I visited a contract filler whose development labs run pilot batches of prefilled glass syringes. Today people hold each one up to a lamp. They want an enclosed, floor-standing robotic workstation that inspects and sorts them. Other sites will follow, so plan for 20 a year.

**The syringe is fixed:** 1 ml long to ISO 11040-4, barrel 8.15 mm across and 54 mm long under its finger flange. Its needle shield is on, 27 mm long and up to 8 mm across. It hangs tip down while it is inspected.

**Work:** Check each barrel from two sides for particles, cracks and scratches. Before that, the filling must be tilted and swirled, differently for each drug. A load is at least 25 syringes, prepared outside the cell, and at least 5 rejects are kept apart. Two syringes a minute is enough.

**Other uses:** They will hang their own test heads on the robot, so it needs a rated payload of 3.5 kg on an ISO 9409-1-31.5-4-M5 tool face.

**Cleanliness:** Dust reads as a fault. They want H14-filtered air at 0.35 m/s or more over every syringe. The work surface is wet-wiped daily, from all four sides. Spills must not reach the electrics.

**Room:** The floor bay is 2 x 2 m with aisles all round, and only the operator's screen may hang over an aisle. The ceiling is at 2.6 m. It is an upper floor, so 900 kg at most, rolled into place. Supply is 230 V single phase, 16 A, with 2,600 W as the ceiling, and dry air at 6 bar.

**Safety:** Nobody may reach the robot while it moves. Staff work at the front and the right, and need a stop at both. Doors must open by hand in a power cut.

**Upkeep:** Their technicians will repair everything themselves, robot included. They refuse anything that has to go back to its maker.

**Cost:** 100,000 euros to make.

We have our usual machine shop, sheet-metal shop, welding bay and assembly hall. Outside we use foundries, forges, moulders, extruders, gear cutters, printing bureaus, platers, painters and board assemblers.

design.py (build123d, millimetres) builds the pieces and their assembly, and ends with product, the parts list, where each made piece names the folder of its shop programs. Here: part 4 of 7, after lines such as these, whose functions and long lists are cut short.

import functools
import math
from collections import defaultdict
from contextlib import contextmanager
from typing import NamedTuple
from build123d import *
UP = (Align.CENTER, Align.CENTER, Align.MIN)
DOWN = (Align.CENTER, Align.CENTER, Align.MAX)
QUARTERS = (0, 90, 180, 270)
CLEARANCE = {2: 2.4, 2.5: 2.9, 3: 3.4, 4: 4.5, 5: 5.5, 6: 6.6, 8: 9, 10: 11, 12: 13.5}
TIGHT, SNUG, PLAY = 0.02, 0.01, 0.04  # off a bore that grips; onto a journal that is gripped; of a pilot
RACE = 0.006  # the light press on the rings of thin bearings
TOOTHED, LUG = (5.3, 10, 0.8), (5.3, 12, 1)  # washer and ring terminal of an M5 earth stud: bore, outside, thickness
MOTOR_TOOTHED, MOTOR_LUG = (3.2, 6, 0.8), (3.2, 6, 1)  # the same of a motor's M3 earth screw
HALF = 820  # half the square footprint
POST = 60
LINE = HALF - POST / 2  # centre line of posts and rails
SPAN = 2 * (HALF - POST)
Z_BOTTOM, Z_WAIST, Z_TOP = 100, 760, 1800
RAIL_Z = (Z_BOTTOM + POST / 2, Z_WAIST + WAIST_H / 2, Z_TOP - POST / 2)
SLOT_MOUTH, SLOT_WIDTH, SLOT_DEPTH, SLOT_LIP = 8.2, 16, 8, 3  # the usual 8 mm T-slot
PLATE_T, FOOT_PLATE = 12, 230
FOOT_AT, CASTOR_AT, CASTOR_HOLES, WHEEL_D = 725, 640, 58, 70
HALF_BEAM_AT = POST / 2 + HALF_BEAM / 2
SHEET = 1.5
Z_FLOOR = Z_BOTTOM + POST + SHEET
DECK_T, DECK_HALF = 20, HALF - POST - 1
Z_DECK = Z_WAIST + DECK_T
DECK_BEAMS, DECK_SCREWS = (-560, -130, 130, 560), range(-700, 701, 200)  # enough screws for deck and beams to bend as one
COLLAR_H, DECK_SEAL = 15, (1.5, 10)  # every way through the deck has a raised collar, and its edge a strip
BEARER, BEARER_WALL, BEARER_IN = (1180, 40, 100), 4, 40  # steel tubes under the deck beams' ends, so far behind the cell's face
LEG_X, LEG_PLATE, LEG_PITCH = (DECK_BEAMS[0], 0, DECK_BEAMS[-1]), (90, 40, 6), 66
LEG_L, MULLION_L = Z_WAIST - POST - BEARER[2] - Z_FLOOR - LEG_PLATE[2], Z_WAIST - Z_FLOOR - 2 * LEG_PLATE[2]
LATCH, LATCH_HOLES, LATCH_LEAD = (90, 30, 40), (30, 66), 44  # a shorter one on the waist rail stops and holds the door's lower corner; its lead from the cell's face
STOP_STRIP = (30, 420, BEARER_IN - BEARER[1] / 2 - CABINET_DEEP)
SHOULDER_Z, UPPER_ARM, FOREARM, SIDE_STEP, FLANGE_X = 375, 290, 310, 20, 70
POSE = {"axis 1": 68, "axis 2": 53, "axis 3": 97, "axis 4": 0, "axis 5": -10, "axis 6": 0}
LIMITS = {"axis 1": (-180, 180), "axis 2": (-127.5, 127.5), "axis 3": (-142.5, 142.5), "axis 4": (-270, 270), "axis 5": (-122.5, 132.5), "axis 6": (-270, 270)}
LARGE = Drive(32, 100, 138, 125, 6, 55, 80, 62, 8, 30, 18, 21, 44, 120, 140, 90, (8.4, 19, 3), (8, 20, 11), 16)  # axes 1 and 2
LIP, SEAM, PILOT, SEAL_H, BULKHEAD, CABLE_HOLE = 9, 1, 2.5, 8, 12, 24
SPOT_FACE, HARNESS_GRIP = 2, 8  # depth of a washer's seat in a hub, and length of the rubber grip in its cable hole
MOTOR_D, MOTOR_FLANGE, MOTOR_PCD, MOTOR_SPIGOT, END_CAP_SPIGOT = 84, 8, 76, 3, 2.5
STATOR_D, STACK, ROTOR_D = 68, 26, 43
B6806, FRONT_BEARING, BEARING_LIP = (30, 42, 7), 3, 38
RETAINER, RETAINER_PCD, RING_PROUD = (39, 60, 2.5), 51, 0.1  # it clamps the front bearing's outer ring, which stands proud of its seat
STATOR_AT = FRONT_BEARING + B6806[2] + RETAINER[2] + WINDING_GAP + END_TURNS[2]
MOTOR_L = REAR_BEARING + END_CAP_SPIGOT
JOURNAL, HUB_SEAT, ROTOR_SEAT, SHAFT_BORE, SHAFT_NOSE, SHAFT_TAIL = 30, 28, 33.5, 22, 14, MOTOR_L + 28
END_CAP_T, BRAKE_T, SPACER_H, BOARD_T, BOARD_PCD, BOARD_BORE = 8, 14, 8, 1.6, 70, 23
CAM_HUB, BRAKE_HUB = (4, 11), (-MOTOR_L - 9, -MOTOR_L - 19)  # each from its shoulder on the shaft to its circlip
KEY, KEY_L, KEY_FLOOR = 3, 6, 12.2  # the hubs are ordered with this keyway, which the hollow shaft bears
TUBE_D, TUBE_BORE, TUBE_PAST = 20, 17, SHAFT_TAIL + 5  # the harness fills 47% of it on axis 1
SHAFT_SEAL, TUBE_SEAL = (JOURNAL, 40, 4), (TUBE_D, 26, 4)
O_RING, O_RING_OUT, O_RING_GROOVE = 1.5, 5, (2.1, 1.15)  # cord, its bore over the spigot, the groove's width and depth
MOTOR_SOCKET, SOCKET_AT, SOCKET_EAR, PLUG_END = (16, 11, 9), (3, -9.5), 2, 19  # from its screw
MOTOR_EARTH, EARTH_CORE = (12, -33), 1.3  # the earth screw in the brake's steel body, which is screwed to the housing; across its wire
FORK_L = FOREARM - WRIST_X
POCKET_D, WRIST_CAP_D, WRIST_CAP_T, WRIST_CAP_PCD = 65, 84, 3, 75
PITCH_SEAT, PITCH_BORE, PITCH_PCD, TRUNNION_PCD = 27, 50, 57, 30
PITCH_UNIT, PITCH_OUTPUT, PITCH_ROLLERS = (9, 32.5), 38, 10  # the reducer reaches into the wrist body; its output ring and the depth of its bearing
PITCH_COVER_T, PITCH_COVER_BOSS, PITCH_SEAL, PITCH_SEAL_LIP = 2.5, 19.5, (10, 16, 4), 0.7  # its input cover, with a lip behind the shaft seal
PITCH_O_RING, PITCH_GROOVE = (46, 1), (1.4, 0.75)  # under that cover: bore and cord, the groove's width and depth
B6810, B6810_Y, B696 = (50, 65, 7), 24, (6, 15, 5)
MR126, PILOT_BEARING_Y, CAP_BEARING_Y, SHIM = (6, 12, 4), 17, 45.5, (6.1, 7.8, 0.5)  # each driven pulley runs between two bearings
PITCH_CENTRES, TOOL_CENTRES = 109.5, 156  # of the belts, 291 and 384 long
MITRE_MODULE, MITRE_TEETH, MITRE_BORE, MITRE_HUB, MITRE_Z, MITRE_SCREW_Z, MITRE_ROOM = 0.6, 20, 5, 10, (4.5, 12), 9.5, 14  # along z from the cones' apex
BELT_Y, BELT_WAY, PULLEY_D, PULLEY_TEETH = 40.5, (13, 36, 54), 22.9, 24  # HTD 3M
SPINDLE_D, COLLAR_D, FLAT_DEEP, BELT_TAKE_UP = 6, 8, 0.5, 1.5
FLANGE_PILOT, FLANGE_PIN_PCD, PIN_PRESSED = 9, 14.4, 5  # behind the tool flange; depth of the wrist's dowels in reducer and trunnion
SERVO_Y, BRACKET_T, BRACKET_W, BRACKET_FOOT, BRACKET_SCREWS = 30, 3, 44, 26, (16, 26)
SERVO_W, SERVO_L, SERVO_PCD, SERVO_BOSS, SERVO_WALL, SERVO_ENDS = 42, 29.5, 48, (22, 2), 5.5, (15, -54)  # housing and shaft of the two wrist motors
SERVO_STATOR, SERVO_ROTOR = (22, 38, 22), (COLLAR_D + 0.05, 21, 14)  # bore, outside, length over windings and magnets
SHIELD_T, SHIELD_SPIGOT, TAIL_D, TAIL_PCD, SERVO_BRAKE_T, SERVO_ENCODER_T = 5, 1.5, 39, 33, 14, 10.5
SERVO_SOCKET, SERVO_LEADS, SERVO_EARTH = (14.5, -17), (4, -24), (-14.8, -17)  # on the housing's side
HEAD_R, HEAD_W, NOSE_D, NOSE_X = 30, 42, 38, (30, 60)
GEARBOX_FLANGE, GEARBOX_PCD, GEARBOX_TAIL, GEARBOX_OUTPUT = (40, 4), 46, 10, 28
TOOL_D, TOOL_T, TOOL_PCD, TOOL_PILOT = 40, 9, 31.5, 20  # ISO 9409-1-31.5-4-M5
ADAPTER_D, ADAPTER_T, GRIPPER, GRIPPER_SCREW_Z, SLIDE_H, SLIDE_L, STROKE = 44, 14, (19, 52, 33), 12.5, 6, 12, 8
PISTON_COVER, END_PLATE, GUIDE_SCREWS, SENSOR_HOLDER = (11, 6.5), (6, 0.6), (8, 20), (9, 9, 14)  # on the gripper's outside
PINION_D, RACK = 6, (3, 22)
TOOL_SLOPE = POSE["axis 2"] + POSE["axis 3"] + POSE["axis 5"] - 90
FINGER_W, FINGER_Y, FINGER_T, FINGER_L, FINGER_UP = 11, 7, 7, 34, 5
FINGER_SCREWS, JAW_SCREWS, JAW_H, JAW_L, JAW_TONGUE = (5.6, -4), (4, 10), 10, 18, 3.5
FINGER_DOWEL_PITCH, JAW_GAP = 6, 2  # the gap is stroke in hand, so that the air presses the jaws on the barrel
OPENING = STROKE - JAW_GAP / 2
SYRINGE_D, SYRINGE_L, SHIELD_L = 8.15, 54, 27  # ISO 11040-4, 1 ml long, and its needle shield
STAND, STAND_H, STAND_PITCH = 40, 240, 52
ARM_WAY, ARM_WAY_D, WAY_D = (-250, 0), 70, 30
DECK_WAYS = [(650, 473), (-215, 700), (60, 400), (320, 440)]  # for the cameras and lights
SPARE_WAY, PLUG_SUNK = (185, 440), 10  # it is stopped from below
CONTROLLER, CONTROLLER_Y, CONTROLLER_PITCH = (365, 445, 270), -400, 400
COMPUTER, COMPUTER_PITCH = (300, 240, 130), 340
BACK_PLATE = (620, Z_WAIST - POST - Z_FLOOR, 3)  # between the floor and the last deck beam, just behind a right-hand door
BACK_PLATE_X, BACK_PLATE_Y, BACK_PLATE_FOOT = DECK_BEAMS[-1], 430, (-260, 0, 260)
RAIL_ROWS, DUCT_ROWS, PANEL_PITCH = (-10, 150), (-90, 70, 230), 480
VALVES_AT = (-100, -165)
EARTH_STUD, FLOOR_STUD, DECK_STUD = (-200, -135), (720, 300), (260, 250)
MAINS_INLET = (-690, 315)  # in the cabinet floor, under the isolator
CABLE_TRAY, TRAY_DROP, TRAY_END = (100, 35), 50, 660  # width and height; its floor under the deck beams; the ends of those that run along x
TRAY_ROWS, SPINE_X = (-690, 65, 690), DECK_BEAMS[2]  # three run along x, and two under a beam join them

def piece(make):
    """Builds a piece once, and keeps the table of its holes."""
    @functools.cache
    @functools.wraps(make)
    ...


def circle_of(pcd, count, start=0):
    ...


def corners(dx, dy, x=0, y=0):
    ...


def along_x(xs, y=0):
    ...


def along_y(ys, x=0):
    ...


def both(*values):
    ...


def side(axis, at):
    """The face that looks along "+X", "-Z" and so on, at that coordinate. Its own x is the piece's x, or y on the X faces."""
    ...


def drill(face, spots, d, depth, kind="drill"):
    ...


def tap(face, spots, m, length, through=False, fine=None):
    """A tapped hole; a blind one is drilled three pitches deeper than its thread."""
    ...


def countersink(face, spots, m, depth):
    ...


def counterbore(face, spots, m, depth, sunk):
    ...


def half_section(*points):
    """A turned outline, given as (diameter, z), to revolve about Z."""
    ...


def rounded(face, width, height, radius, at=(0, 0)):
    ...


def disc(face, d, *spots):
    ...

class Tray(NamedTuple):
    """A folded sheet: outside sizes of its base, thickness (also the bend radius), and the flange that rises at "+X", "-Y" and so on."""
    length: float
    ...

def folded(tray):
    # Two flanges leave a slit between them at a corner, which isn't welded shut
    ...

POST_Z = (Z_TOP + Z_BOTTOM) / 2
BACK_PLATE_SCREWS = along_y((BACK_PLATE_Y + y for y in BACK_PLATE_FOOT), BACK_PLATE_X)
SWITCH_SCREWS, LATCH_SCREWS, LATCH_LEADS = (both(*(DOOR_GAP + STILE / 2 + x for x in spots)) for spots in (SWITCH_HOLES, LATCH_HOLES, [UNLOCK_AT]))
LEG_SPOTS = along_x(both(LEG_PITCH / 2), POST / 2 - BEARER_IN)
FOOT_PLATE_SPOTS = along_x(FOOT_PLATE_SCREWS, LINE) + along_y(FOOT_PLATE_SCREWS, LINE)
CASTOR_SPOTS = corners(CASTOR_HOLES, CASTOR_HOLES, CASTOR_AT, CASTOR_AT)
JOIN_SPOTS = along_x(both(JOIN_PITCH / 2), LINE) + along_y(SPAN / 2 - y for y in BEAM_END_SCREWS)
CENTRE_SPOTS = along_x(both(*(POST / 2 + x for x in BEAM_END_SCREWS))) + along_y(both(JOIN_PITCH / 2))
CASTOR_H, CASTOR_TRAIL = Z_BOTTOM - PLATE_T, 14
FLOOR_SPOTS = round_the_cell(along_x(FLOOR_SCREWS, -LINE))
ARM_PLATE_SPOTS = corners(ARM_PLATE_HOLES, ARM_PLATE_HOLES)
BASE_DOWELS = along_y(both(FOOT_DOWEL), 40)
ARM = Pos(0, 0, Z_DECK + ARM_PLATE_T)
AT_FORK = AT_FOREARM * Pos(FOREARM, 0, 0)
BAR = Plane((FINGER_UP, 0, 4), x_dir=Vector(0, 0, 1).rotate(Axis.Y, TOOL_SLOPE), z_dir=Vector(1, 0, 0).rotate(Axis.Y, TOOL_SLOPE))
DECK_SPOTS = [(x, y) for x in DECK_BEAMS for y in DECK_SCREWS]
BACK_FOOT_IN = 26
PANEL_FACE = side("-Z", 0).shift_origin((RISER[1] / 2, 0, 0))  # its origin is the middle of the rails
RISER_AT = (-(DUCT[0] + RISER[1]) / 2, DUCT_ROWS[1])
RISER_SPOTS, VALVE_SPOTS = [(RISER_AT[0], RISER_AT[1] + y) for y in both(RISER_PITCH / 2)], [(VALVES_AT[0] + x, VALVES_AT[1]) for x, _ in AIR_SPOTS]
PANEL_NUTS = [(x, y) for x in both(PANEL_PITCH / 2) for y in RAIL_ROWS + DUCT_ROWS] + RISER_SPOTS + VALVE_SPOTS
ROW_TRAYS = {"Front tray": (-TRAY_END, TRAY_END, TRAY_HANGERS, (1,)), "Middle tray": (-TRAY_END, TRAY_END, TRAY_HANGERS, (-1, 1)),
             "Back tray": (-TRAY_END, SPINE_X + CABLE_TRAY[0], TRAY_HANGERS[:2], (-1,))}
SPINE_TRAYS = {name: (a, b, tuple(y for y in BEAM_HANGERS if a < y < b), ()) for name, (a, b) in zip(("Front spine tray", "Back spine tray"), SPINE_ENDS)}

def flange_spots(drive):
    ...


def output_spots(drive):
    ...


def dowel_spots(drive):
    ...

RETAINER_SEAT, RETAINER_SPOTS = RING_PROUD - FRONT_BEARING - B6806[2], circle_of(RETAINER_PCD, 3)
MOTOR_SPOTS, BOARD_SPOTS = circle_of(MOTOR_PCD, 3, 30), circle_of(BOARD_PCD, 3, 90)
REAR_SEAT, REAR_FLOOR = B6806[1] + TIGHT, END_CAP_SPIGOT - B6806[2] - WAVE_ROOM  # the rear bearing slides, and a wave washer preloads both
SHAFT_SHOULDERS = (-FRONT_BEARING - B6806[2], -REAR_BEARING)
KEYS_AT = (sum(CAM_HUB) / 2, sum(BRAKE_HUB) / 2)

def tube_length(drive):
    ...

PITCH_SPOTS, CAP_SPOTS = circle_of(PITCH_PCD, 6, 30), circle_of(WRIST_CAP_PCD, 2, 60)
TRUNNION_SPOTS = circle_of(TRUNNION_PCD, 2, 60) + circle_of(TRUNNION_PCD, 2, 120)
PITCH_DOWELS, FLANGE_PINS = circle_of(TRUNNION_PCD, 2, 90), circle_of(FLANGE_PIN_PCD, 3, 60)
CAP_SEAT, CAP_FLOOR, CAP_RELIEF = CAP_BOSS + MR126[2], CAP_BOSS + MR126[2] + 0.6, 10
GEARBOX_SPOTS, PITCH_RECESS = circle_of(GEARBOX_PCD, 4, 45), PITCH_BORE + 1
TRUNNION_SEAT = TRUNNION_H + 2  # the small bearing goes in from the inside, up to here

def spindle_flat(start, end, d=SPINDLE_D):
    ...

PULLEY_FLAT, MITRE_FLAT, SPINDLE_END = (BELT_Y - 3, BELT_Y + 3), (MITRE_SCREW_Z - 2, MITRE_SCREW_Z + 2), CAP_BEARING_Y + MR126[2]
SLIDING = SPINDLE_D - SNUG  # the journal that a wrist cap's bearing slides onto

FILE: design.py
@piece
def make_pitch_reducer_case():
    """Its z is the wrist's y. The nose is the outer ring of its crossed-roller bearing, and its back has an O-ring's groove."""
    nose, rollers, back = PITCH_UNIT[0] + 0.5, PITCH_UNIT[0] + PITCH_ROLLERS, PITCH_UNIT[1]
    groove, (wide, deep) = PITCH_O_RING[0], PITCH_GROOVE
    with BuildPart() as case:
        revolve(half_section((PITCH_OUTPUT + 0.1, nose), (PITCH_BORE - 1, nose), (PITCH_BORE - PLAY, nose + 0.5), (PITCH_BORE - PLAY, PITCH_SEAT), (POCKET_D - 0.5, PITCH_SEAT), (POCKET_D - 0.5, back),
                             (44.2, back), (44.2, rollers), (PITCH_OUTPUT + 0.1, rollers)))
        revolve(half_section((groove, back), (groove + 2 * wide, back), (groove + 2 * wide, back - deep), (groove, back - deep)), mode=Mode.SUBTRACT)
        drill(Plane.XY.offset(back), PITCH_SPOTS, CLEARANCE[3], back - PITCH_SEAT)
    return case.part


PITCH_COVER_Y = PITCH_UNIT[1] + PITCH_COVER_T
PITCH_SEAL_Y = (PITCH_COVER_Y - PITCH_SEAL_LIP - PITCH_SEAL[2], PITCH_COVER_Y - PITCH_SEAL_LIP)
PITCH_COVER_OUTLINE = [(PITCH_SEAL[0] + 2, PITCH_COVER_Y), (POCKET_D - 3 * PLAY, PITCH_COVER_Y), (POCKET_D - 3 * PLAY, PITCH_UNIT[1] + 0.4), (POCKET_D - 0.8, PITCH_UNIT[1]),
                       (PITCH_COVER_BOSS, PITCH_UNIT[1]), (PITCH_COVER_BOSS, PITCH_SEAL_Y[0]), (PITCH_SEAL[1] + 0.8, PITCH_SEAL_Y[0]), (PITCH_SEAL[1], PITCH_SEAL_Y[0] + 0.4),
                       (PITCH_SEAL[1], PITCH_SEAL_Y[1]), (PITCH_SEAL[0] + 2, PITCH_SEAL_Y[1])]


@piece
def make_pitch_cover():
    """It shuts the reducer's grease off from the belt. The fork's pocket centres it."""
    with BuildPart() as cover:
        revolve(half_section(*PITCH_COVER_OUTLINE))
        countersink(Plane.XY.offset(PITCH_COVER_Y), PITCH_SPOTS, 3, PITCH_COVER_T)
    return cover.part


@piece
def make_pitch_flexspline():
    """With the output ring, whose middle holds the input's pilot bearing."""
    face, base, floor, rim = PITCH_UNIT[0], PITCH_UNIT[0] + PITCH_ROLLERS + 0.1, PILOT_BEARING_Y + MR126[2], PITCH_UNIT[1] - 1
    with BuildPart() as cup:
        revolve(half_section((0, face), (PITCH_OUTPUT, face), (PITCH_OUTPUT, base), (44, base), (44, rim), (42, rim), (42, floor), (MR126[1] - RACE, floor), (MR126[1] - RACE, PILOT_BEARING_Y),
                             (CAP_RELIEF, PILOT_BEARING_Y), (CAP_RELIEF, PILOT_BEARING_Y - 1), (0, PILOT_BEARING_Y - 1)))
        tap(side("-Z", face), TRUNNION_SPOTS, 3, 8)
        drill(side("-Z", face), PITCH_DOWELS, 4 - TIGHT, PIN_PRESSED, "ream")
    return cup.part


@piece
def make_pitch_wave_generator():
    """On a shaft with a journal at each end, and a hardened land for the cover's seal behind a cone."""
    collar, rim, pulley = PILOT_BEARING_Y + MR126[2], PITCH_UNIT[1] - 1, BELT_Y - 4.5
    land, recess, floor = PITCH_SEAL[0], PITCH_COVER_BOSS + 1.5, PITCH_SEAL_Y[0] - 0.5
    with BuildPart() as cam:
        revolve(half_section((0, PILOT_BEARING_Y), (SLIDING, PILOT_BEARING_Y), (SLIDING, collar), (SHIM[1], collar), (SHIM[1], rim - 6), (41.8, rim - 6), (41.8, rim), (recess, rim), (recess, floor),
                             (land, floor), (land, pulley - 3), (land - 2, pulley), (SLIDING, pulley), (SLIDING, SPINDLE_END), (0, SPINDLE_END)))
        spindle_flat(*PULLEY_FLAT)
    return cam.part


GEARBOX_CUP = (NOSE_X[0] + 4, NOSE_X[0] + 16)  # its flexspline, from rim to floor


@piece
def make_gearbox_case():
    """Along z from the wrist's centre. Its tail holds the input's bearings, and is its pilot."""
    tail, (wide, thick) = NOSE_X[0] - GEARBOX_TAIL, GEARBOX_FLANGE
    with BuildPart() as case:
        extrude(rounded(Plane.XY.offset(NOSE_X[0]), wide, wide, 2), amount=thick)
        revolve(half_section((0, tail), (MITRE_ROOM - 1, tail), (MITRE_ROOM - PLAY, tail + 0.5), (MITRE_ROOM - PLAY, NOSE_X[0]), (NOSE_D, NOSE_X[0]), (NOSE_D, NOSE_X[1]), (0, NOSE_X[1])))
        revolve(half_section((0, tail), (COLLAR_D + 0.1, tail), (COLLAR_D + 0.1, GEARBOX_CUP[0] - 0.1), (GEARBOX_OUTPUT + 0.1, GEARBOX_CUP[0] - 0.1), (GEARBOX_OUTPUT + 0.1, NOSE_X[1]), (0, NOSE_X[1])), mode=Mode.SUBTRACT)
        countersink(Plane.XY.offset(NOSE_X[0] + thick), GEARBOX_SPOTS, 3, thick)
    return case.part


@piece
def make_gearbox_input():
    cam, rim = GEARBOX_OUTPUT - 2.2, GEARBOX_CUP[0]
    with BuildPart() as shaft:
        revolve(half_section((0, MITRE_Z[0]), (MITRE_BORE - TIGHT, MITRE_Z[0]), (MITRE_BORE - TIGHT, MITRE_Z[1]), (COLLAR_D, MITRE_Z[1]), (COLLAR_D, rim), (cam, rim), (cam, rim + 5), (0, rim + 5)))
        spindle_flat(*MITRE_FLAT, MITRE_BORE)
    return shaft.part


@piece
def make_gearbox_output():
    face, (rim, floor) = FLANGE_X - TOOL_T, GEARBOX_CUP
    with BuildPart() as output:
        revolve(half_section((0, floor), (GEARBOX_OUTPUT - 2, floor), (GEARBOX_OUTPUT - 2, rim), (GEARBOX_OUTPUT, rim), (GEARBOX_OUTPUT, face), (FLANGE_PILOT - PLAY, face), (FLANGE_PILOT - PLAY, face + 2.8), (0, face + 2.8)))
        tap(Plane.XY.offset(face + 2.8), [(0, 0)], 4, 12)
        drill(Plane.XY.offset(face), FLANGE_PINS, 3.02, 5.5)
    return output.part


def mitre_teeth(z):
    """The teeth's section at z. Their flanks are the involutes of the spur gear on the back cone, with 0.02 of backlash each."""
    cone = MITRE_MODULE * MITRE_TEETH / math.sqrt(2)
    base = cone * math.cos(math.radians(20))
    involute = lambda radius: math.tan(angle := math.acos(min(base / radius, 1))) - angle
    flank = []
    for high in (MITRE_MODULE * share for share in (-1.25, -0.5, 0.2, 1.1)):
        half = (cone + high) * ((math.pi * MITRE_MODULE / 4 - 0.02) / cone + involute(cone) - involute(cone + high))
        flank.append((z * (cone + high) / (cone - high), math.degrees(half * math.sqrt(2) / (cone + high))))
    tooth = [(radius, -angle) for radius, angle in flank] + flank[::-1]
    return Face(Wire.make_polygon([Vector(radius, 0, z).rotate(Axis.Z, angle + 360 * k / MITRE_TEETH) for k in range(MITRE_TEETH) for radius, angle in tooth]))


@piece
def make_mitre_gear():
    pitch, tip, toe = MITRE_MODULE * MITRE_TEETH / 2, MITRE_MODULE / math.sqrt(2), 0.7
    with BuildPart() as gear:
        loft([mitre_teeth(pitch / 2), mitre_teeth(MITRE_Z[1] + 1)], ruled=True)
        revolve(half_section((MITRE_BORE, MITRE_Z[0]), (4 * toe * pitch - 2 * MITRE_Z[0], MITRE_Z[0]), (2 * toe * (pitch + tip), toe * (pitch - tip)), (2 * (pitch + tip), pitch - tip),
                             (MITRE_HUB, 2 * pitch - MITRE_HUB / 2), (MITRE_HUB, MITRE_Z[1]), (MITRE_BORE, MITRE_Z[1])), mode=Mode.INTERSECT)
        tap(side("-X", -MITRE_HUB / 2), [(0, -MITRE_SCREW_Z)], 3, (MITRE_HUB - MITRE_BORE) / 2 + 1, through=True)
    return gear.part


INPUT_COLLAR = HEAD_W / 2 + TRUNNION_SEAT - B696[2]
INPUT_JOURNALS = [(SPINDLE_D + RACE, INPUT_COLLAR, INPUT_COLLAR + B696[2] + 1), (SLIDING, INPUT_COLLAR + B696[2] + 1, SPINDLE_END)]
INPUT_SHAFT_OUTLINE = [(0, MITRE_Z[0]), (MITRE_BORE - 0.6, MITRE_Z[0]), (MITRE_BORE - TIGHT, MITRE_Z[0] + 0.3), (MITRE_BORE - TIGHT, MITRE_Z[1]), (COLLAR_D, MITRE_Z[1]), (COLLAR_D, INPUT_COLLAR),
                       *[(d, z) for d, *ends in INPUT_JOURNALS for z in ends][:-1], (SLIDING, SPINDLE_END - 0.3), (SPINDLE_D - 0.6, SPINDLE_END), (0, SPINDLE_END)]


@piece
def make_input_shaft():
    """Along z from the wrist's centre."""
    with BuildPart() as shaft:
        revolve(half_section(*INPUT_SHAFT_OUTLINE))
        spindle_flat(*MITRE_FLAT, MITRE_BORE)
        spindle_flat(*PULLEY_FLAT)
    return shaft.part


TOOL_SPOTS, TOOL_DOWEL = circle_of(TOOL_PCD, 4, 45), (TOOL_PCD / 2, 0)
TOOL_OUTLINE = [(CLEARANCE[4], -3), (TOOL_PILOT, -3), (TOOL_PILOT, -0.3), (TOOL_PILOT + 0.6, 0), (TOOL_D - 1, 0), (TOOL_D, -0.5), (TOOL_D, 0.5 - TOOL_T), (TOOL_D - 1, -TOOL_T),
                (FLANGE_PILOT + 0.6, -TOOL_T), (FLANGE_PILOT, 0.3 - TOOL_T), (FLANGE_PILOT, 3 - TOOL_T), (CLEARANCE[4], 3 - TOOL_T)]


@piece
def make_tool_flange():
    with BuildPart() as flange:
        revolve(half_section(*TOOL_OUTLINE))
        countersink(Plane.XY.offset(-3), [(0, 0)], 4, 3)
        tap(Plane.XY, TOOL_SPOTS, 5, TOOL_T, through=True)
        drill(Plane.XY, [TOOL_DOWEL], 5 - TIGHT, 6, "ream")
        drill(side("-Z", -TOOL_T), FLANGE_PINS, 3 - TIGHT, 4, "ream")
    return flange.part


@piece
def make_pulley():
    with BuildPart() as pulley:
        Cylinder(PULLEY_D / 2, 7)
        with PolarLocations(PULLEY_D / 2 - 0.3, PULLEY_TEETH):
            Box(1.8, 1.7, 7, mode=Mode.SUBTRACT)
        with Locations((0, 0, -4), (0, 0, 4)):
            Cylinder(13, 1)
        Cylinder((SPINDLE_D + PLAY) / 2, 9, mode=Mode.SUBTRACT)
        tap(side("-X", -PULLEY_D / 2), [(0, 0)], 3, (PULLEY_D - SPINDLE_D) / 2 + 0.5, through=True)
    return pulley.part


@piece
def make_belt(centres):
    with BuildPart() as belt:
        with BuildSketch():
            with Locations((-centres / 2, 0)):
                SlotCenterToCenter(centres, PULLEY_D + 2.6)
                SlotCenterToCenter(centres, PULLEY_D, mode=Mode.SUBTRACT)
        extrude(amount=3, both=True)
    return belt.part


# A wrist motor lies across the forearm, its face on z = 0: housing with the winding, end shield, brake and encoder.
SERVO_SPOTS, TAIL_SPOTS = circle_of(SERVO_PCD, 2, 45), circle_of(TAIL_PCD, 3)
SERVO_SIDE, SERVO_BACK, SHIELD_FRONT = side("-Y", -SERVO_W / 2), side("-Z", -SERVO_L), Plane.XY.offset(SHIELD_SPIGOT)
SERVO_SHOULDERS, SERVO_LIP, SHIELD_SEAT = (-SERVO_WALL, SHIELD_SPIGOT - SERVO_L), 12.5, B696[2] + 0.1
SERVO_FLATS = [tuple(y - SERVO_Y for y in PULLEY_FLAT), (SERVO_ENDS[1], -SERVO_L - SHIELD_T)]
SERVO_JOURNALS = [(SPINDLE_D + RACE, SERVO_ENDS[1], SERVO_SHOULDERS[1]), (SPINDLE_D + RACE, SERVO_SHOULDERS[0], SERVO_ENDS[0])]
SERVO_SHAFT_OUTLINE = [(0, SERVO_ENDS[0]), (SPINDLE_D - 0.6, SERVO_ENDS[0]), (SPINDLE_D + RACE, SERVO_ENDS[0] - 0.3), (SPINDLE_D + RACE, SERVO_SHOULDERS[0]), (COLLAR_D, SERVO_SHOULDERS[0]),
                       (COLLAR_D, SERVO_SHOULDERS[1]), (SPINDLE_D + RACE, SERVO_SHOULDERS[1]), (SPINDLE_D + RACE, SERVO_ENDS[1] + 0.3), (SPINDLE_D - 0.6, SERVO_ENDS[1]), (0, SERVO_ENDS[1])]


def servo_outline(face):
    return rounded(face, SERVO_W, SERVO_W, 5)


@piece
def make_servo_housing():
    with BuildPart() as housing:
        extrude(servo_outline(Plane.XY), amount=-SERVO_L)
        extrude(disc(Plane.XY, SERVO_BOSS[0]), amount=SERVO_BOSS[1])
        for face, d, depth in ((SERVO_BACK, SERVO_STATOR[1], SERVO_L - SERVO_WALL), (side("-Z", -SERVO_WALL), B696[1] - RACE, B696[2])):
            extrude(disc(face, d), amount=-depth, mode=Mode.SUBTRACT)
            chamfer(housing.edges(Select.LAST).filter_by(GeomType.CIRCLE).group_by(Axis.Z)[0], 0.3)
        drill(Plane.XY.offset(SERVO_BOSS[1]), [(0, 0)], SERVO_LIP, SERVO_BOSS[1] + SERVO_WALL - B696[2])
        tap(Plane.XY, SERVO_SPOTS, 3, 7)
        tap(SERVO_BACK, [(x, -y) for x, y in SERVO_SPOTS], 3, 7)
        tap(SERVO_SIDE, [SERVO_SOCKET, SERVO_EARTH], 3, 5)
        drill(SERVO_SIDE, [SERVO_LEADS], 5, 4)
    return housing.part


@piece
def make_servo_shield():
    with BuildPart() as shield:
        extrude(servo_outline(Plane.XY), amount=-SHIELD_T)
        extrude(disc(Plane.XY, SERVO_STATOR[1] - PLAY), amount=SHIELD_SPIGOT)
        extrude(disc(SHIELD_FRONT, B696[1] + TIGHT), amount=-SHIELD_SEAT, mode=Mode.SUBTRACT)
        chamfer(shield.edges().group_by(Axis.Z)[-1], 0.3)
        drill(side("-Z", -SHIELD_T), [(0, 0)], SERVO_LIP, SHIELD_T + SHIELD_SPIGOT - B696[2])
        drill(side("-Z", -SHIELD_T), [(x, -y) for x, y in SERVO_SPOTS], CLEARANCE[3], SHIELD_T)
        tap(side("-Z", -SHIELD_T), TAIL_SPOTS, 2.5, SHIELD_T + SHIELD_SPIGOT, through=True)
    return shield.part


@piece
def make_servo_shaft():
    with BuildPart() as shaft:
        revolve(half_section(*SERVO_SHAFT_OUTLINE))
        for flat in SERVO_FLATS:
            spindle_flat(*flat)
    return shaft.part


@piece
def make_servo_brake():
    with BuildPart() as brake:
        revolve(half_section((10, 0), (TAIL_D, 0), (TAIL_D, -SERVO_BRAKE_T), (10, -SERVO_BRAKE_T), (10, -4.6), (27.4, -4.6), (27.4, -1.4), (10, -1.4)))
        drill(Plane.XY, TAIL_SPOTS, CLEARANCE[2.5], SERVO_BRAKE_T)
    return brake.part


@piece
def make_servo_brake_disc():
    """It floats on the shaft's flat."""
    with BuildPart() as rotor:
        extrude(disc(Plane.XY.offset(-1.5), 27), amount=-3)
        with BuildSketch():
            Circle((SPINDLE_D + PLAY) / 2)
            split(bisect_by=Plane.YZ.offset(FLAT_DEEP - (SPINDLE_D + PLAY) / 2))
        extrude(amount=-SERVO_BRAKE_T, mode=Mode.SUBTRACT)
    return rotor.part


@piece
def make_servo_encoder():
    with BuildPart() as encoder:
        revolve(half_section((14.4, 0), (TAIL_D, 0), (TAIL_D, -SERVO_ENCODER_T), (0, -SERVO_ENCODER_T), (0, -6), (14.4, -6)))
        counterbore(side("-Z", -SERVO_ENCODER_T), TAIL_SPOTS, 2.5, SERVO_ENCODER_T, 5)
    return encoder.part


def bracket_tray(centres):
    return Tray(centres - FORK_L + SERVO_W / 2 + 3, BRACKET_W, BRACKET_T, {"+X": BRACKET_FOOT})


@piece
def make_motor_bracket(centres):
    """The motor slides in from the rear, and its belt is set in the two slots."""
    tray = bracket_tray(centres)
    motor = tray.length / 2 + FORK_L - centres
    with BuildPart() as bracket:
        add(folded(tray))
        with BuildSketch():
            SlotCenterPoint((motor - 20, 0), (motor + BELT_TAKE_UP, 0), SERVO_BOSS[0] + 0.5)
            with Locations(*((motor + x, -y) for x, y in SERVO_SPOTS)):
                SlotCenterToCenter(2 * BELT_TAKE_UP, CLEARANCE[3])
        extrude(amount=BRACKET_T, mode=Mode.SUBTRACT)
        drill(side("+X", tray.length / 2), along_x(both(BRACKET_SCREWS[1] / 2), SERVO_Y + BRACKET_T - BRACKET_SCREWS[0]), CLEARANCE[4], BRACKET_T)
    return bracket.part


# ================================================================ gripper: z along the tool, x up, y along the jaws' travel
GRIPPER_SPOTS = along_x(both(GRIPPER_SCREW_Z))
GRIPPER_PORTS, FINGER_DOWELS = along_x(both(10), 9), along_y(both(FINGER_DOWEL_PITCH / 2))
ADAPTER_OUTLINE = [(0, -2.5), (TOOL_PILOT - 1, -2.5), (TOOL_PILOT - PLAY, -2), (TOOL_PILOT - PLAY, 0), (ADAPTER_D - 1, 0), (ADAPTER_D, 0.5), (ADAPTER_D, ADAPTER_T - 0.5), (ADAPTER_D - 1, ADAPTER_T), (0, ADAPTER_T)]


@piece
def make_adapter():
    with BuildPart() as adapter:
        revolve(half_section(*ADAPTER_OUTLINE))
        counterbore(Plane.XY.offset(ADAPTER_T), TOOL_SPOTS, 5, ADAPTER_T, 6)
        tap(Plane.XY.offset(ADAPTER_T), GRIPPER_SPOTS, 3, 6)
        drill(side("-Z", 0), [TOOL_DOWEL], 5.05, 4.5, "ream")
    return adapter.part


@piece
def make_gripper_body():
    deep, wide, high = GRIPPER
    with BuildPart() as body:
        extrude(rounded(Plane.XY, high, wide, 1), amount=deep)
        with Locations((0, 0, deep)):
            Box(12.1, 2 * (FINGER_Y + OPENING) + SLIDE_L + 0.04, 3, align=DOWN, mode=Mode.SUBTRACT)
        with Locations((0, 0, deep - 3)):
            Box(12.1, 2 * (FINGER_Y + OPENING) + SLIDE_L + 1, 3.1, align=DOWN, mode=Mode.SUBTRACT)
        for end in (Plane.XZ.offset(wide / 2), Plane.XZ.rotated((0, 0, 180)).offset(wide / 2)):
            (cover, middle), (plate, proud) = PISTON_COVER, END_PLATE
            extrude(disc(end, cover + 1, (0, middle)), amount=-0.8, mode=Mode.SUBTRACT)
            extrude(disc(end, cover, (0, middle)), amount=-0.8)
            extrude(rounded(end, high - 2, plate, 0.5, (0, deep - plate / 2)), amount=proud)
            heads = along_x(both(GRIPPER_SCREW_Z), deep - plate / 2)
            extrude(disc(end, 3.6, *heads), amount=proud + 1.2)
            extrude(disc(end.offset(proud + 1.2), 1.5, *heads), amount=-1, mode=Mode.SUBTRACT)
        heads = [(x, y) for x in both(GRIPPER_SCREW_Z) for y in both(*GUIDE_SCREWS)]
        for d, sunk in ((3.4, 0.6), (1.5, 1.6)):
            extrude(disc(Plane.XY.offset(deep), d, *heads), amount=-sunk, mode=Mode.SUBTRACT)
        tall, across, long = SENSOR_HOLDER
        aside = (across - wide) / 2 + 1
        with Locations((high / 2, aside, 0)):
            Box(tall, across, long, align=(Align.MIN, Align.CENTER, Align.MIN))
            with Locations((0, -across / 2, long / 2)):
                Box(tall, across / 3, long / 3, align=(Align.MIN, Align.MIN, Align.CENTER), mode=Mode.SUBTRACT)
        extrude(disc(side("+X", high / 2 + tall), 2, *along_y((long / 5, 4 * long / 5), aside)), amount=-tall / 2, mode=Mode.SUBTRACT)
        counterbore(Plane.XY.offset(deep), GRIPPER_SPOTS, 3, deep, 4)
        tap(side("+X", high / 2), GRIPPER_PORTS, 5, 4)
    return body.part


@piece
def make_gripper_slide():
    with BuildPart() as slide:
        Box(12, SLIDE_L, 3, align=DOWN)
        Box(14, SLIDE_L, SLIDE_H, align=UP)
        with Locations((PINION_D / 2, SLIDE_L / 2, -3.4)):
            Box(*RACK, 2.6, align=(Align.MIN, Align.MAX, Align.MAX))
            Box(RACK[0], SLIDE_L, 1, align=(Align.MIN, Align.MAX, Align.CENTER))
        tap(Plane.XY.offset(SLIDE_H), corners(2 * FINGER_SCREWS[1], FINGER_SCREWS[0]), 2, 5)
        drill(Plane.XY.offset(SLIDE_H), FINGER_DOWELS, 2 - TIGHT, 4, "ream")
    return slide.part


@piece
def make_gripper_pinion():
    with BuildPart() as pinion:
        with Locations((0, 0, -3.05)):
            Cylinder(PINION_D / 2 - 0.05, 3, align=DOWN)
    return pinion.part


FITTING_NOSE = Pos(0, 0, 11) * Rot(-45, 0, 0)


@piece
def make_elbow_fitting():
    with BuildPart() as fitting:
        revolve(half_section((0, -3.5), (5, -3.5), (5, 0), (6, 0), (6, 11), (0, 11)))
        with BuildSketch():
            RegularPolygon(3.5, 6, major_radius=False)
        extrude(amount=6)
        barrel = half_section((0, -2.5), (6.5, -2.5), (6.5, 4), (8, 4.5), (8, 6), (9, 6.5), (9, 14), (6, 14), (6, 15.5), (9, 15.5), (9, 17), (0, 17))
        add(Solid.revolve(barrel, 360, Axis.Z).moved(FITTING_NOSE))
        with Locations(FITTING_NOSE):
            Cylinder(2.05, 17, align=UP, mode=Mode.SUBTRACT)
        Cylinder(1.25, 23, mode=Mode.SUBTRACT)
    return fitting.part


def finger_outline():
    with BuildSketch(Plane.XZ, mode=Mode.PRIVATE) as outline:
        with Locations((-7, 0)):
            Rectangle(14, 4, align=(Align.MIN, Align.MIN))
        with Locations(Location((FINGER_UP, 4), 90 - TOOL_SLOPE)):
            with Locations((-5, 0)):
                Rectangle(FINGER_L + 5, FINGER_T, align=(Align.MIN, Align.CENTER))
        split(bisect_by=Plane.XZ, keep=Keep.BOTTOM)
        fillet(outline.vertices().filter_by(lambda v: abs(v.Y - 4) < 0.01 and v.X > -7), 1.6)
    return outline.sketch


@piece
def make_finger():
    flank = Plane(BAR.origin + Vector(0, FINGER_W / 2, 0), x_dir=BAR.x_dir, z_dir=(0, 1, 0))
    with BuildPart() as finger:
        extrude(finger_outline(), amount=FINGER_W / 2, both=True)
        drill(Plane.XY.offset(4), along_y(both(FINGER_SCREWS[0] / 2), FINGER_SCREWS[1]), CLEARANCE[2], 4)
        drill(side("-Z", 0), FINGER_DOWELS, 2.04, 2.4, "ream")
        tap(flank, along_x(FINGER_L - x for x in JAW_SCREWS), 2.5, FINGER_W, through=True)
    return finger.part


def jaw_outline():
    """x = 0 is the finger's tip, y = 0 the gripper's middle. The notch is 90 degrees."""
    inner, outer, apex, middle = JAW_GAP / 2, FINGER_Y + FINGER_W / 2, SYRINGE_D / math.sqrt(2), JAW_L / 2
    with BuildSketch(mode=Mode.PRIVATE) as outline:
        Polygon((0, inner), (middle - apex + inner, inner), (middle, apex), (middle + apex - inner, inner), (JAW_L, inner), (JAW_L, outer), (JAW_L - JAW_TONGUE, outer + JAW_TONGUE),
                (-14, outer + JAW_TONGUE), (-14, outer), (0, outer), align=None)
        fillet(outline.vertices().filter_by(lambda v: abs(v.X - middle) < 0.01), 2.1)
        with Locations((0, outer - 2.1)):
            SlotCenterPoint((-1.5, 0), (0, 0), 4.2, mode=Mode.SUBTRACT)
    return outline.sketch


@piece
def make_jaw():
    with BuildPart() as jaw:
        extrude(jaw_outline(), amount=JAW_H / 2, both=True)
        drill(side("+Y", FINGER_Y + FINGER_W / 2 + JAW_TONGUE), along_x(-x for x in JAW_SCREWS), CLEARANCE[2.5], JAW_TONGUE)
    return jaw.part


@piece
def make_syringe():
    """Hanging from the underside of its finger flange, with the needle shield on."""
    end = -SYRINGE_L
    with BuildPart() as syringe:
        revolve(half_section((6.35, 2), (13.8, 2), (13.8, 0), (SYRINGE_D, 0), (SYRINGE_D, end), (4.4, end), (4.4, end - 3), (6.5, end - 3), (5, end - SHIELD_L), (0, end - SHIELD_L), (0, end + 1.5), (6.35, end + 2.5)))
    return syringe.part


# ================================================================ putting it together, in the order of assembly
PLACES, BODIES = defaultdict(list), {"frame": []}
JOINS, JOINTS, STOPS, COUPLES, DRIVES, ORDER = [], [], [], [], [], []
_steps, _body = [ORDER], ["frame"]
SCREW_NAMES = {"ISO4762": "Cap screw", "ISO7380": "Button screw", "ISO10642": "Sunk screw", "ISO4026": "Set screw"}
CAP, BUTTON, SUNK, SET = SCREW_NAMES
STANDARD, HIGH_TENSILE, EARTH_STUDS, ROOF_STUDS = {}, set(), [], []
HERE, FLIP = Location(), Rot(180, 0, 0)
X, Y, Z = Vector(1, 0, 0), Vector(0, 1, 0), Vector(0, 0, 1)


def point(place, *at):
    return [round(v, 3) for v in (place * Pos(*(at or (0, 0, 0)))).position]


def way(place, direction):
    return [round(v, 5) + 0.0 for v in (place * Pos(direction)).position - place.position]


def copy_of(name, place, body=None):
    PLACES[name].append(place)
    copy = f"{name}-{len(PLACES[name])}"
    BODIES.setdefault(body or _body[-1], []).append(copy)
    return copy


def way_in(direction, travel, beyond):
    return {"path": [[travel * v for v in direction], *beyond]} if beyond else {"from": list(direction), "travel": travel}


def put(name, *places, come=Z, travel=60, body=None, join=None, beyond=()):
    """Copies of one piece; each comes from "come" in its own axes, and before that by the moves beyond. join is (copy, kind)."""
    steps, copies = defaultdict(list), []
    for place in places:
        copies.append(copy_of(name, place, body))
        steps[tuple(way(place, come))].append(copies[-1])
    for direction, names in steps.items():
        _steps[-1].append({"put": names, **way_in(direction, travel, beyond)})
    JOINS.extend([copy, *join] for copy in copies if join)
    return copies[0] if len(copies) == 1 else copies


def put_unit(place, *parts, come=Z, travel=60):
    """The parts of one bought unit, each a name or (name, place, body), in one step."""
    copies = [copy_of(part, place) if isinstance(part, str) else copy_of(*part) for part in parts]
    _steps[-1].append({"put": copies, "from": way(place, come), "travel": travel})
    return copies


def screws(standard, m, length, place, spots=((0, 0),), z=0, travel=None, beyond=(), strong=False):
    name = f"{SCREW_NAMES[standard]} M{m}x{length}"
    STANDARD[name] = f"{standard} M{m}x{length}"
    if strong:
        HIGH_TENSILE.add(name)
    return put(name, *(place * Pos(*spot, z) for spot in spots), travel=travel or length + 6, beyond=beyond)


def earth_stud(place, t, listed=EARTH_STUDS):
    """A screw of its own through a sheet t thick, and on the face at z = 0 a toothed washer, the lug and a nut. The wire leaves along x."""
    screws(BUTTON, 5, 10, place * Pos(0, 0, -t) * FLIP)
    for name, z in (("Toothed washer", 0), ("Earth lug", TOOTHED[2]), ("Nut M5", TOOTHED[2] + LUG[2])):
        put(name, place * Pos(0, 0, z), travel=12)
    listed.append((_body[-1], place))


def earth_screw(place):
    """The same in a tapped hole."""
    for name, z in (("Toothed washer", 0), ("Earth lug", TOOTHED[2])):
        put(name, place * Pos(0, 0, z), travel=12)
    screws(BUTTON, 5, 10, place, z=TOOTHED[2] + LUG[2])
    EARTH_STUDS.append((_body[-1], place))


def bearing(number, place, inner, outer, come=Z, travel=60):
    return put_unit(place, (f"Bearing {number} inner", place, inner), (f"Bearing {number} outer", place, outer), come=come, travel=travel)


@contextmanager
def group(name, place=HERE, come=Z, travel=100, beyond=()):
    """What is put inside is built on the bench, and goes on as one."""
    _steps.append([])
    yield
    steps = _steps.pop()
    _steps[-1] += [{"group": name, "steps": steps}, {"put": ["@" + name], **way_in(way(place, come), travel, beyond)}]


@contextmanager
def moving(body):
    _body.append(body)
    yield
    _body.pop()


def hinge(name, on, moves, place, axis=Z, **more):
    JOINTS.append({"name": name, "type": "hinge", "on": on, "moves": moves, "at": point(place), "axis": way(place, axis), **more})


def arm_axis(name, on, moves, place, axis, by, rated, peak, speed, **more):
    hinge(name, on, moves, place, axis, range=[limit - POSE[name] for limit in LIMITS[name]])
    DRIVES.append({"joint": name, "by": by, "rated": rated, "peak": peak, "speed": speed, "brake": True, **more})


FACES = [Rot(0, 0, turn) * Pos(0, -HALF, 0) for turn in QUARTERS]  # front, right, back, left: x along the face, y inward
FACE_NAMES = ("front", "right", "back", "left")
STANDING = Plane((0, 0, 0), x_dir=(0, 0, 1), z_dir=(0, 1, 0)).location  # a profile's x points up
FACING_IN, FACING_OUT = Rot(-90, 0, 0), Rot(90, 0, 0)  # a sheet's z points to +y, or to -y


def rail_with_screws(name, place, label, come, travel):
    """The heads of its two end screws slide along T-slots, and are tightened through key holes."""
    with group(label, place, come, travel):
        put(name, place)
        for end in (side("+X", SPAN / 2), side("-X", -SPAN / 2)):
            screws(BUTTON, 8, 20, place * end.location, z=SLOT_LIP)


def fit_gland(name, place):
    """Where a cable or tube passes a sheet, whose outer face is z = 0."""
    put(name, place, travel=15)
    put("Lock nut", place * Pos(0, 0, -SHEET) * FLIP, travel=15)


def fit_base_frame():
    put("Post", *(Rot(0, 0, turn) * Pos(-LINE, -LINE, POST_Z) * STANDING for turn in QUARTERS), come=X)
    for face, name in zip(FACES, FACE_NAMES):
        rail_with_screws("Bottom rail", face * Pos(0, POST / 2, RAIL_Z[0]), f"{name} bottom rail", -Z, 80)
    under = [Rot(0, 0, turn) * Pos(0, 0, Z_BOTTOM) * FLIP for turn in QUARTERS]
    put("Foot plate", *under)
    put("Joining plate", *under)
    for plate in under:
        screws(SUNK, 8, 30, plate, [(LINE, LINE)], PLATE_T)
        screws(SUNK, 6, 25, plate, FOOT_PLATE_SPOTS + JOIN_SPOTS[:2], PLATE_T)
    put("Floor beam", Pos(0, 0, RAIL_Z[0]) * Rot(0, 0, 90), travel=80)
    put("Half beam", *(Pos(x, 0, RAIL_Z[0]) for x in both(HALF_BEAM_AT)), travel=80)
    put("Centre plate", under[0])
    screws(SUNK, 6, 25, under[0], CENTRE_SPOTS, PLATE_T)
    for plate in under:
        screws(SUNK, 6, 25, plate, JOIN_SPOTS[2:], PLATE_T)
        castor = plate * Pos(CASTOR_AT, CASTOR_AT, Z_BOTTOM) * FLIP
        put_unit(castor, "Castor fork", ("Castor wheel", castor * Pos(CASTOR_TRAIL, 0, WHEEL_D / 2) * FACING_OUT), come=-Z)
        screws(BUTTON, 6, 12, plate, CASTOR_SPOTS, PLATE_T + 3)
        foot = plate * Pos(FOOT_AT, FOOT_AT, Z_BOTTOM) * FLIP
        with group(f"foot {len(PLACES['Castor fork'])}", come=-Z, travel=60):
            put("Levelling foot", foot)
            put("Thin nut M16", foot * Pos(0, 0, CASTOR_H) * FLIP, come=-Z)
    put("Cabinet floor", Pos(0, 0, Z_FLOOR - SHEET), travel=Z_TOP)
    screws(BUTTON, 6, 20, HERE, FLOOR_SPOTS, Z_FLOOR)
    fit_gland("Mains gland", Pos(*MAINS_INLET, Z_FLOOR - SHEET) * FLIP)
    earth_stud(Pos(*FLOOR_STUD, Z_FLOOR) * Rot(0, 0, 180), SHEET)


# Modules on the two rails of the back plate: name, width, depth.
RAIL_UNITS = [[("Main switch", 54, 80), ("Mains terminals", 62, 50), ("Branch breakers", 54, 75), ("Power supply", 65, 120), ("Channel breaker", 36, 110), ("Light controller", 70, 90), ("Ethernet switch", 45, 100)],
              [("Safety relay", 23, 115), ("Safety relay", 23, 115), ("Standstill relay", 23, 115), ("Contactor", 45, 90), ("Contactor", 45, 90), ("Input output station", 150, 75), ("Signal terminals", 100, 50)]]
RAIL_SIZES = {name: size for units in RAIL_UNITS for name, *size in units}
AT_BACK_PLATE = Plane((BACK_PLATE_X + BACK_FOOT_IN, BACK_PLATE_Y, Z_FLOOR + BACK_PLATE[1] / 2), x_dir=(0, 1, 0), z_dir=(-1, 0, 0)).location
AT_PANEL = AT_BACK_PLATE * PANEL_FACE.location  # z out of the plate's face, y up
AT_CONTROLLER = Pos(0, CONTROLLER_Y, Z_FLOOR) * Rot(0, 0, 90)
AT_COMPUTER, AT_BACKUP = Pos(HALF_BEAM_AT, 0, Z_FLOOR), Pos(-HALF_BEAM_AT, 0, Z_FLOOR) * Rot(0, 0, 180)


def fit_cabinet():
    for name, place, pitch in (("Arm controller", AT_CONTROLLER, CONTROLLER_PITCH), ("Vision computer", AT_COMPUTER, COMPUTER_PITCH), ("Backup supply", AT_BACKUP, COMPUTER_PITCH)):
        put(name, place)
        screws(BUTTON, 6, 20, place, along_x(both(pitch / 2)), 2.5)

def fit_back_plate():
    """It is built on the bench, and goes in through the door's opening, over the floor's screws."""
    with group("back plate", come=X, travel=POST, beyond=[[0, 0, 10], [HALF - BACK_PLATE_X, 0, 0]]):
        plate = put("Back plate", AT_BACK_PLATE)
        put("Clinch nut M4", *(AT_PANEL * Pos(*spot, -BACK_PLATE[2]) * FLIP for spot in PANEL_NUTS), travel=10, join=(plate, "press"))
        put("Cable duct", *(AT_PANEL * Pos(0, y, 0) for y in DUCT_ROWS))
        put("Riser duct", AT_PANEL * Pos(*RISER_AT) * Rot(0, 0, 90))
        screws(BUTTON, 4, 8, AT_PANEL, [(x, y) for x in both(PANEL_PITCH / 2) for y in DUCT_ROWS] + RISER_SPOTS, 2, 70)
        for y, units in zip(RAIL_ROWS, RAIL_UNITS):
            rail = put("DIN rail", AT_PANEL * Pos(0, y, 0))
            screws(BUTTON, 4, 8, AT_PANEL, along_x(both(PANEL_PITCH / 2), y), 1)
            x = 20 - PANEL_PITCH / 2
            for name, width, _ in units:
                put(name, AT_PANEL * Pos(x + width / 2, y, 0), travel=140, join=(rail, "snap"))
                x += width + 6
        earth_stud(AT_PANEL * Pos(*EARTH_STUD), BACK_PLATE[2])
        put("Valve block", AT_PANEL * Pos(*VALVES_AT), travel=90)
        screws(BUTTON, 4, 10, AT_PANEL, VALVE_SPOTS, 3)
    for x, y in BACK_PLATE_SCREWS:
        screws(BUTTON, 6, 20, Pos(x, y, Z_WAIST - POST - BACK_PLATE[2]) * FLIP, beyond=[[-100, 0, -150], [0, 2 * HALF, 0]])
        screws(BUTTON, 6, 12, Pos(x, y, Z_FLOOR + BACK_PLATE[2]))
        put("Nut M6", Pos(x, y, Z_FLOOR - SHEET) * FLIP, travel=15)


Z_TRAY = Z_WAIST - POST - TRAY_DROP


def fit_trays():
    """Each hangs by its middle, so that cables are laid in from either side."""
    places = [Pos(0, y, Z_TRAY) for y in TRAY_ROWS] + [Pos(SPINE_X, 0, Z_TRAY) * Rot(0, 0, 90)] * 2
    for place, (name, (_, _, hangers, _)) in zip(places, {**ROW_TRAYS, **SPINE_TRAYS}.items()):
        put("Hanger sleeve", *(place * Pos(x, 0) for x in hangers), come=-Z, travel=15)
        put(name, place, come=-Z, travel=TRAY_DROP)
        screws(CAP, 6, 70, place * FLIP, along_x(hangers), SHEET)


def fit_leg(name, foot, length, doors):
    """An upright on its plate. Where cabinet doors meet before it, they shut on a rubber strip."""
    leg = put(name, foot * Pos(0, 0, LEG_PLATE[2] + length / 2) * STANDING, come=X)
    put("Leg plate", foot, come=-Z, travel=15)
    screws(SUNK, 8, 20, foot * FLIP)
    if doors:
        put("Stop strip", foot * Pos(0, -STAND / 2, LEG_PLATE[2] + STOP_STRIP[1] / 2) * FACING_OUT, travel=15, join=(leg, "glue"))


def fit_supports():
    """At the front and the back, the deck beams bear on a trestle that stands on the bottom rail, with a leg near each foot. The right side has a mullion."""
    front, right, back, _ = (face * Pos(0, BEARER_IN, Z_FLOOR) for face in FACES)
    for name, line in (("front", front), ("back", back)):
        bearer = line * Pos(0, 0, LEG_PLATE[2] + LEG_L + BEARER[2] / 2)
        with group(f"{name} trestle", line, -Y):
            put("Deck bearer", bearer)
            for x in LEG_X:
                with group(f"{name} leg at {x}", come=-Z, travel=20):
                    fit_leg("Deck leg", line * Pos(x, 0), LEG_L, name == "front" and x == 0)
            screws(CAP, 8, 20, bearer, along_x(LEG_X), BEARER_WALL - BEARER[2] / 2, BEARER[2] + 25)
        for x in LEG_X:
            screws(BUTTON, 6, 25, line * Pos(x, 0), LEG_SPOTS, LEG_PLATE[2])
        screws(CAP, 6, 25, bearer * FLIP, along_x(DECK_BEAMS[1:3]), BEARER_WALL - BEARER[2] / 2, BEARER[2] + 30)
    head = right * Pos(0, 0, Z_WAIST - Z_FLOOR) * Rot(0, 180, 0)
    with group("mullion", right, -Y):
        fit_leg("Mullion", right, MULLION_L, True)
        put("Leg plate", head, come=-Z, travel=15)
        screws(SUNK, 8, 20, head * FLIP)
    for plate, length in ((right, 25), (head, 16)):
        screws(BUTTON, 6, length, plate, LEG_SPOTS, LEG_PLATE[2])


def seal_deck(deck):
    """Nothing that is spilt on the deck runs into the cabinet."""
    put("Deck seal", *(Rot(0, 0, turn) * Pos(0, -DECK_HALF, Z_DECK - DECK_SEAL[1] / 2) * FACING_OUT for turn in QUARTERS), come=Y, travel=40, join=(deck, "glue"))
    put("Corner seal", *(Rot(0, 0, turn) * Pos(0, 0, Z_DECK) for turn in QUARTERS), join=(deck, "glue"))
    for name, ways in (("Deck grommet 6", DECK_WAYS[:2]), ("Deck grommet 4", DECK_WAYS[2:]), ("Arm grommet", [ARM_WAY])):
        put(name, *(Pos(*spot, Z_DECK) for spot in ways), travel=25, join=(deck, "press"))
    put("Deck plug", Pos(*SPARE_WAY, Z_WAIST), come=-Z, travel=15, join=(deck, "press"))


def fit_deck():
    for k, (face, name) in enumerate(zip(FACES, FACE_NAMES)):
        rail_with_screws("Waist rail", face * Pos(0, POST / 2, RAIL_Z[1]), f"{name} waist rail", Z, Z_TOP - Z_WAIST + 10)
        put("Lead grommet", *(face * Pos(x, LATCH_LEAD, Z_WAIST - 1) for x in LATCH_LEADS), come=-Z, travel=10, join=(f"Waist rail-{k + 1}", "press"))
    put("Deck beam", *(Pos(x, 0, Z_WAIST - POST / 2) * Rot(0, 0, 90) for x in DECK_BEAMS), come=-Z, travel=15)
    screws(CAP, 6, 65, Pos(0, 0, Z_WAIST - POST + SLOT_DEPTH) * FLIP, [(x, y) for x in DECK_BEAMS for y in both(LINE)], travel=75)
    fit_supports()
    deck = put("Deck", Pos(0, 0, Z_WAIST), travel=Z_TOP - Z_WAIST + 10)
    screws(SUNK, 6, 35, HERE, DECK_SPOTS, Z_DECK)
    earth_screw(Pos(*DECK_STUD, Z_WAIST) * FLIP)
    seal_deck(deck)
    plate = put("Arm plate", Pos(0, 0, Z_DECK))
    screws(SUNK, 10, 40, ARM, ARM_PLATE_SPOTS)
    put("Dowel 8x20", *(ARM * Pos(*spot, -12) for spot in BASE_DOWELS), join=(plate, "press"))


def fit_motor_plug(place, screw_l):
    put_unit(place, "Motor socket", "Motor plug", travel=15)
    screws(BUTTON, 3, screw_l, place, z=SOCKET_EAR)


def fit_motor_earth(place):
    for name, z in (("Toothed washer M3", 0), ("Earth lug M3", MOTOR_TOOTHED[2])):
        put(name, place * Pos(0, 0, z), travel=12)
    screws(BUTTON, 3, 6, place, z=MOTOR_TOOTHED[2] + MOTOR_LUG[2])


BOARD_BACK = -MOTOR_L - END_CAP_T - BRAKE_T - SPACER_H - BOARD_T
ON_BOARD = Pos(*BOARD_SPOTS[2], BOARD_BACK) * Rot(0, 0, 240) * Rot(0, 180, 0)  # the motor's socket, under the board's third screw
ON_SERVO = SERVO_SIDE.location * Pos(*SERVO_SOCKET) * Rot(0, 0, 180)


def fit_joint(name, drive, seat, hub, on, moves, sense=Z, **rating):
    """Motor cartridge, reducer, cable tube and seals of one axis. seat and hub are its output face, on the carrying and on the driven link."""
    rotor, size, carrier = f"{name} rotor", drive.size, BODIES[on][0] if on != "frame" else "Base-1"
    motor = seat * Pos(0, 0, -drive.depth)
    behind_bearing, cap, tail = (motor * Pos(0, 0, z) for z in (SHAFT_SHOULDERS[0], -MOTOR_L, -MOTOR_L - END_CAP_T - BRAKE_T))
    with moving(on):
        with group(f"{name} motor", seat, travel=165):
            housing = put(f"Motor housing {size}", motor)
            # The front bearing locates the rotor both ways: one ring lies between lip and retainer, the other between shoulder and snap ring.
            front = bearing(6806, behind_bearing, rotor, on, -Z, MOTOR_L + 5)
            put("Bearing retainer", behind_bearing * FLIP, travel=MOTOR_L)
            screws(SUNK, 3, 8, behind_bearing * FLIP, RETAINER_SPOTS, RETAINER[2], MOTOR_L + 5)
            stator = put(f"Stator {STACK}", motor * Pos(0, 0, -STATOR_AT), come=-Z, travel=MOTOR_L, join=(housing, "glue"))
            with group(f"{name} rotor", motor, -Z, SHAFT_TAIL), moving(rotor):
                shaft = put("Rotor shaft", motor)
                magnets = put(f"Rotor {STACK}", motor * Pos(0, 0, -STATOR_AT - STACK), come=-Z, travel=SHAFT_TAIL, join=(shaft, "glue"))
                rear = bearing(6806, motor * Pos(0, 0, SHAFT_SHOULDERS[1] - B6806[2]), rotor, on, -Z, 40)
            put("Snap ring", motor * Pos(0, 0, -FRONT_BEARING), travel=25, body=rotor, join=(shaft, "snap"))
            with group(f"{name} end cap", cap, -Z, 40):
                put("End cap", cap)
                put("Wave washer", cap * Pos(0, 0, REAR_FLOOR), travel=15)
            # These two seals and the O-ring keep the reducer's grease from motor, brake and encoder.
            put("Shaft seal", motor * Pos(0, 0, MOTOR_SPIGOT - SHAFT_SEAL[2]), travel=20, join=(housing, "press"))
            put("Tube seal", motor * Pos(0, 0, -SHAFT_TAIL), come=-Z, travel=15, body=rotor, join=(shaft, "press"))
            put("Key", *(motor * side("+X", KEY_FLOOR).location * Pos(0, z) for z in KEYS_AT), travel=80, body=rotor, join=(shaft, "press"))
            put_unit(cap * Pos(0, 0, -END_CAP_T), "Brake", ("Brake disc", cap * Pos(0, 0, -END_CAP_T), rotor), come=-Z, travel=30)
            screws(CAP, 3, 25, tail * FLIP, [(x, -y) for x, y in MOTOR_SPOTS], -4)
            fit_motor_earth(tail * Pos(*MOTOR_EARTH) * FLIP)
            cam = put(f"Wave generator {size}", seat, travel=20, body=rotor)
            put("Circlip", motor * Pos(0, 0, CAM_HUB[1]), motor * Pos(0, 0, BRAKE_HUB[1]) * FLIP, travel=15, body=rotor, join=(shaft, "snap"))
            put("Encoder ring", motor * Pos(0, 0, -SHAFT_TAIL), come=-Z, travel=15, body=rotor, join=(shaft, "glue"))
            put("Spacer", *(tail * Pos(*spot, -SPACER_H) for spot in BOARD_SPOTS), come=-Z, travel=15)
            board = put("Encoder board", motor * Pos(0, 0, BOARD_BACK), come=-Z, travel=15)
            put("Edge bush", motor * Pos(0, 0, BOARD_BACK), come=-Z, travel=15, join=(board, "glue"))
            screws(BUTTON, 3, 14, tail * FLIP, [(x, -y) for x, y in BOARD_SPOTS[:2]], SPACER_H + BOARD_T)
            fit_motor_plug(motor * ON_BOARD, 16)
        put(f"O-ring {size}", motor * Pos(0, 0, O_RING / 2), travel=70)
        with group(f"{name} reducer", seat, travel=tube_length(drive) + 20):
            *_, output, flexspline = put_unit(seat, f"Roller ring {size}", f"Circular spline {size}", (f"Output ring {size}", hub, moves), (f"Flexspline {size}", hub, moves))
            put("Cable tube" if drive is LARGE else "Short cable tube", hub * Pos(0, 0, -drive.depth - TUBE_PAST), come=-Z, body=moves, join=(output, "press"))
            pin, length, pressed = drive.dowel
            put(f"Dowel {pin}x{length}", *(hub * Pos(*spot, -pressed) for spot in dowel_spots(drive)), travel=20, body=moves, join=(output, "press"))
        screws(CAP, drive.screw, drive.screw_l, seat, flange_spots(drive), -3.5 - drive.screw, drive.screw_l + 25, strong=True)
        put(f"Lip seal {size}", seat * Pos(0, 0, LIP - SEAL_H), travel=20, join=(carrier, "press"))
    JOINS.extend([[front[0], shaft, "press"], [rear[0], shaft, "press"], [front[1], housing, "press"]])
    arm_axis(name, on, moves, seat, sense, [stator, magnets], **rating)
    hinge(rotor, on, rotor, seat, sense)
    COUPLES.append({"follows": rotor, "drive": name, "ratio": -drive.ratio, "between": [cam, flexspline], "unit": True})


def fit_link(name, place, drive, hub, body, travel=None):
    """A link goes onto the output ring and its dowels, and is screwed to it from inside."""
    copy = copy_of(name, place, body)
    BODIES[body].insert(0, BODIES[body].pop())
    _steps[-1].append({"put": [copy], "from": way(hub, Z), "travel": 40})
    with moving(body):
        seat = hub * Pos(0, 0, drive.wall - SPOT_FACE)
        put(f"Hard washer M{drive.out_screw}", *(seat * Pos(*spot) for spot in output_spots(drive)), travel=travel or 30)
        screws(CAP, drive.out_screw, drive.out_screw_l, seat, output_spots(drive), drive.washer[2], travel, strong=True)
        put(f"Harness grip {drive.harness}", hub, travel=travel or 30, join=(copy, "press"))
    return copy


SIDE_A, SIDE_B = side("+Y", 0).location, side("-Y", 0).location  # the cheeks that drive axis 5 and axis 6
# Torque at the joint is the motor's (68 x 26: 1.27 N m, 38 x 12: 0.2; three times that at peak) by ratio and 75%, or what the reducer bears if that is less.
# The speeds are the highest of a move, and no duty that lasts.
LARGE_RATING, SMALL_RATING = {"rated": 95, "peak": 280}, {"rated": 47, "peak": 127}
AT_SERVOS = [AT_FORK * Pos(-centres, 0, 0) * cheek * Pos(0, 0, SERVO_Y) for centres, cheek in ((PITCH_CENTRES, SIDE_A), (TOOL_CENTRES, SIDE_B))]


def fit_on_flat(name, place, body, d, screw_l, z=0, come=Z):
    """A pulley or gear whose set screw bears on the flat of a spindle d across."""
    with moving(body):
        wheel = put(name, place, come=come, travel=20)
        screws(SET, 3, screw_l, place * Pos(0, 0, z) * side("-X", FLAT_DEEP - d / 2 - screw_l).location)
    return wheel


def fit_pulley(place, body):
    return fit_on_flat("Pulley", place, body, SPINDLE_D, 6)


def fit_mitre_gear(place, body):
    return fit_on_flat("Mitre gear", place, body, MITRE_BORE, 3, MITRE_SCREW_Z, -Z)
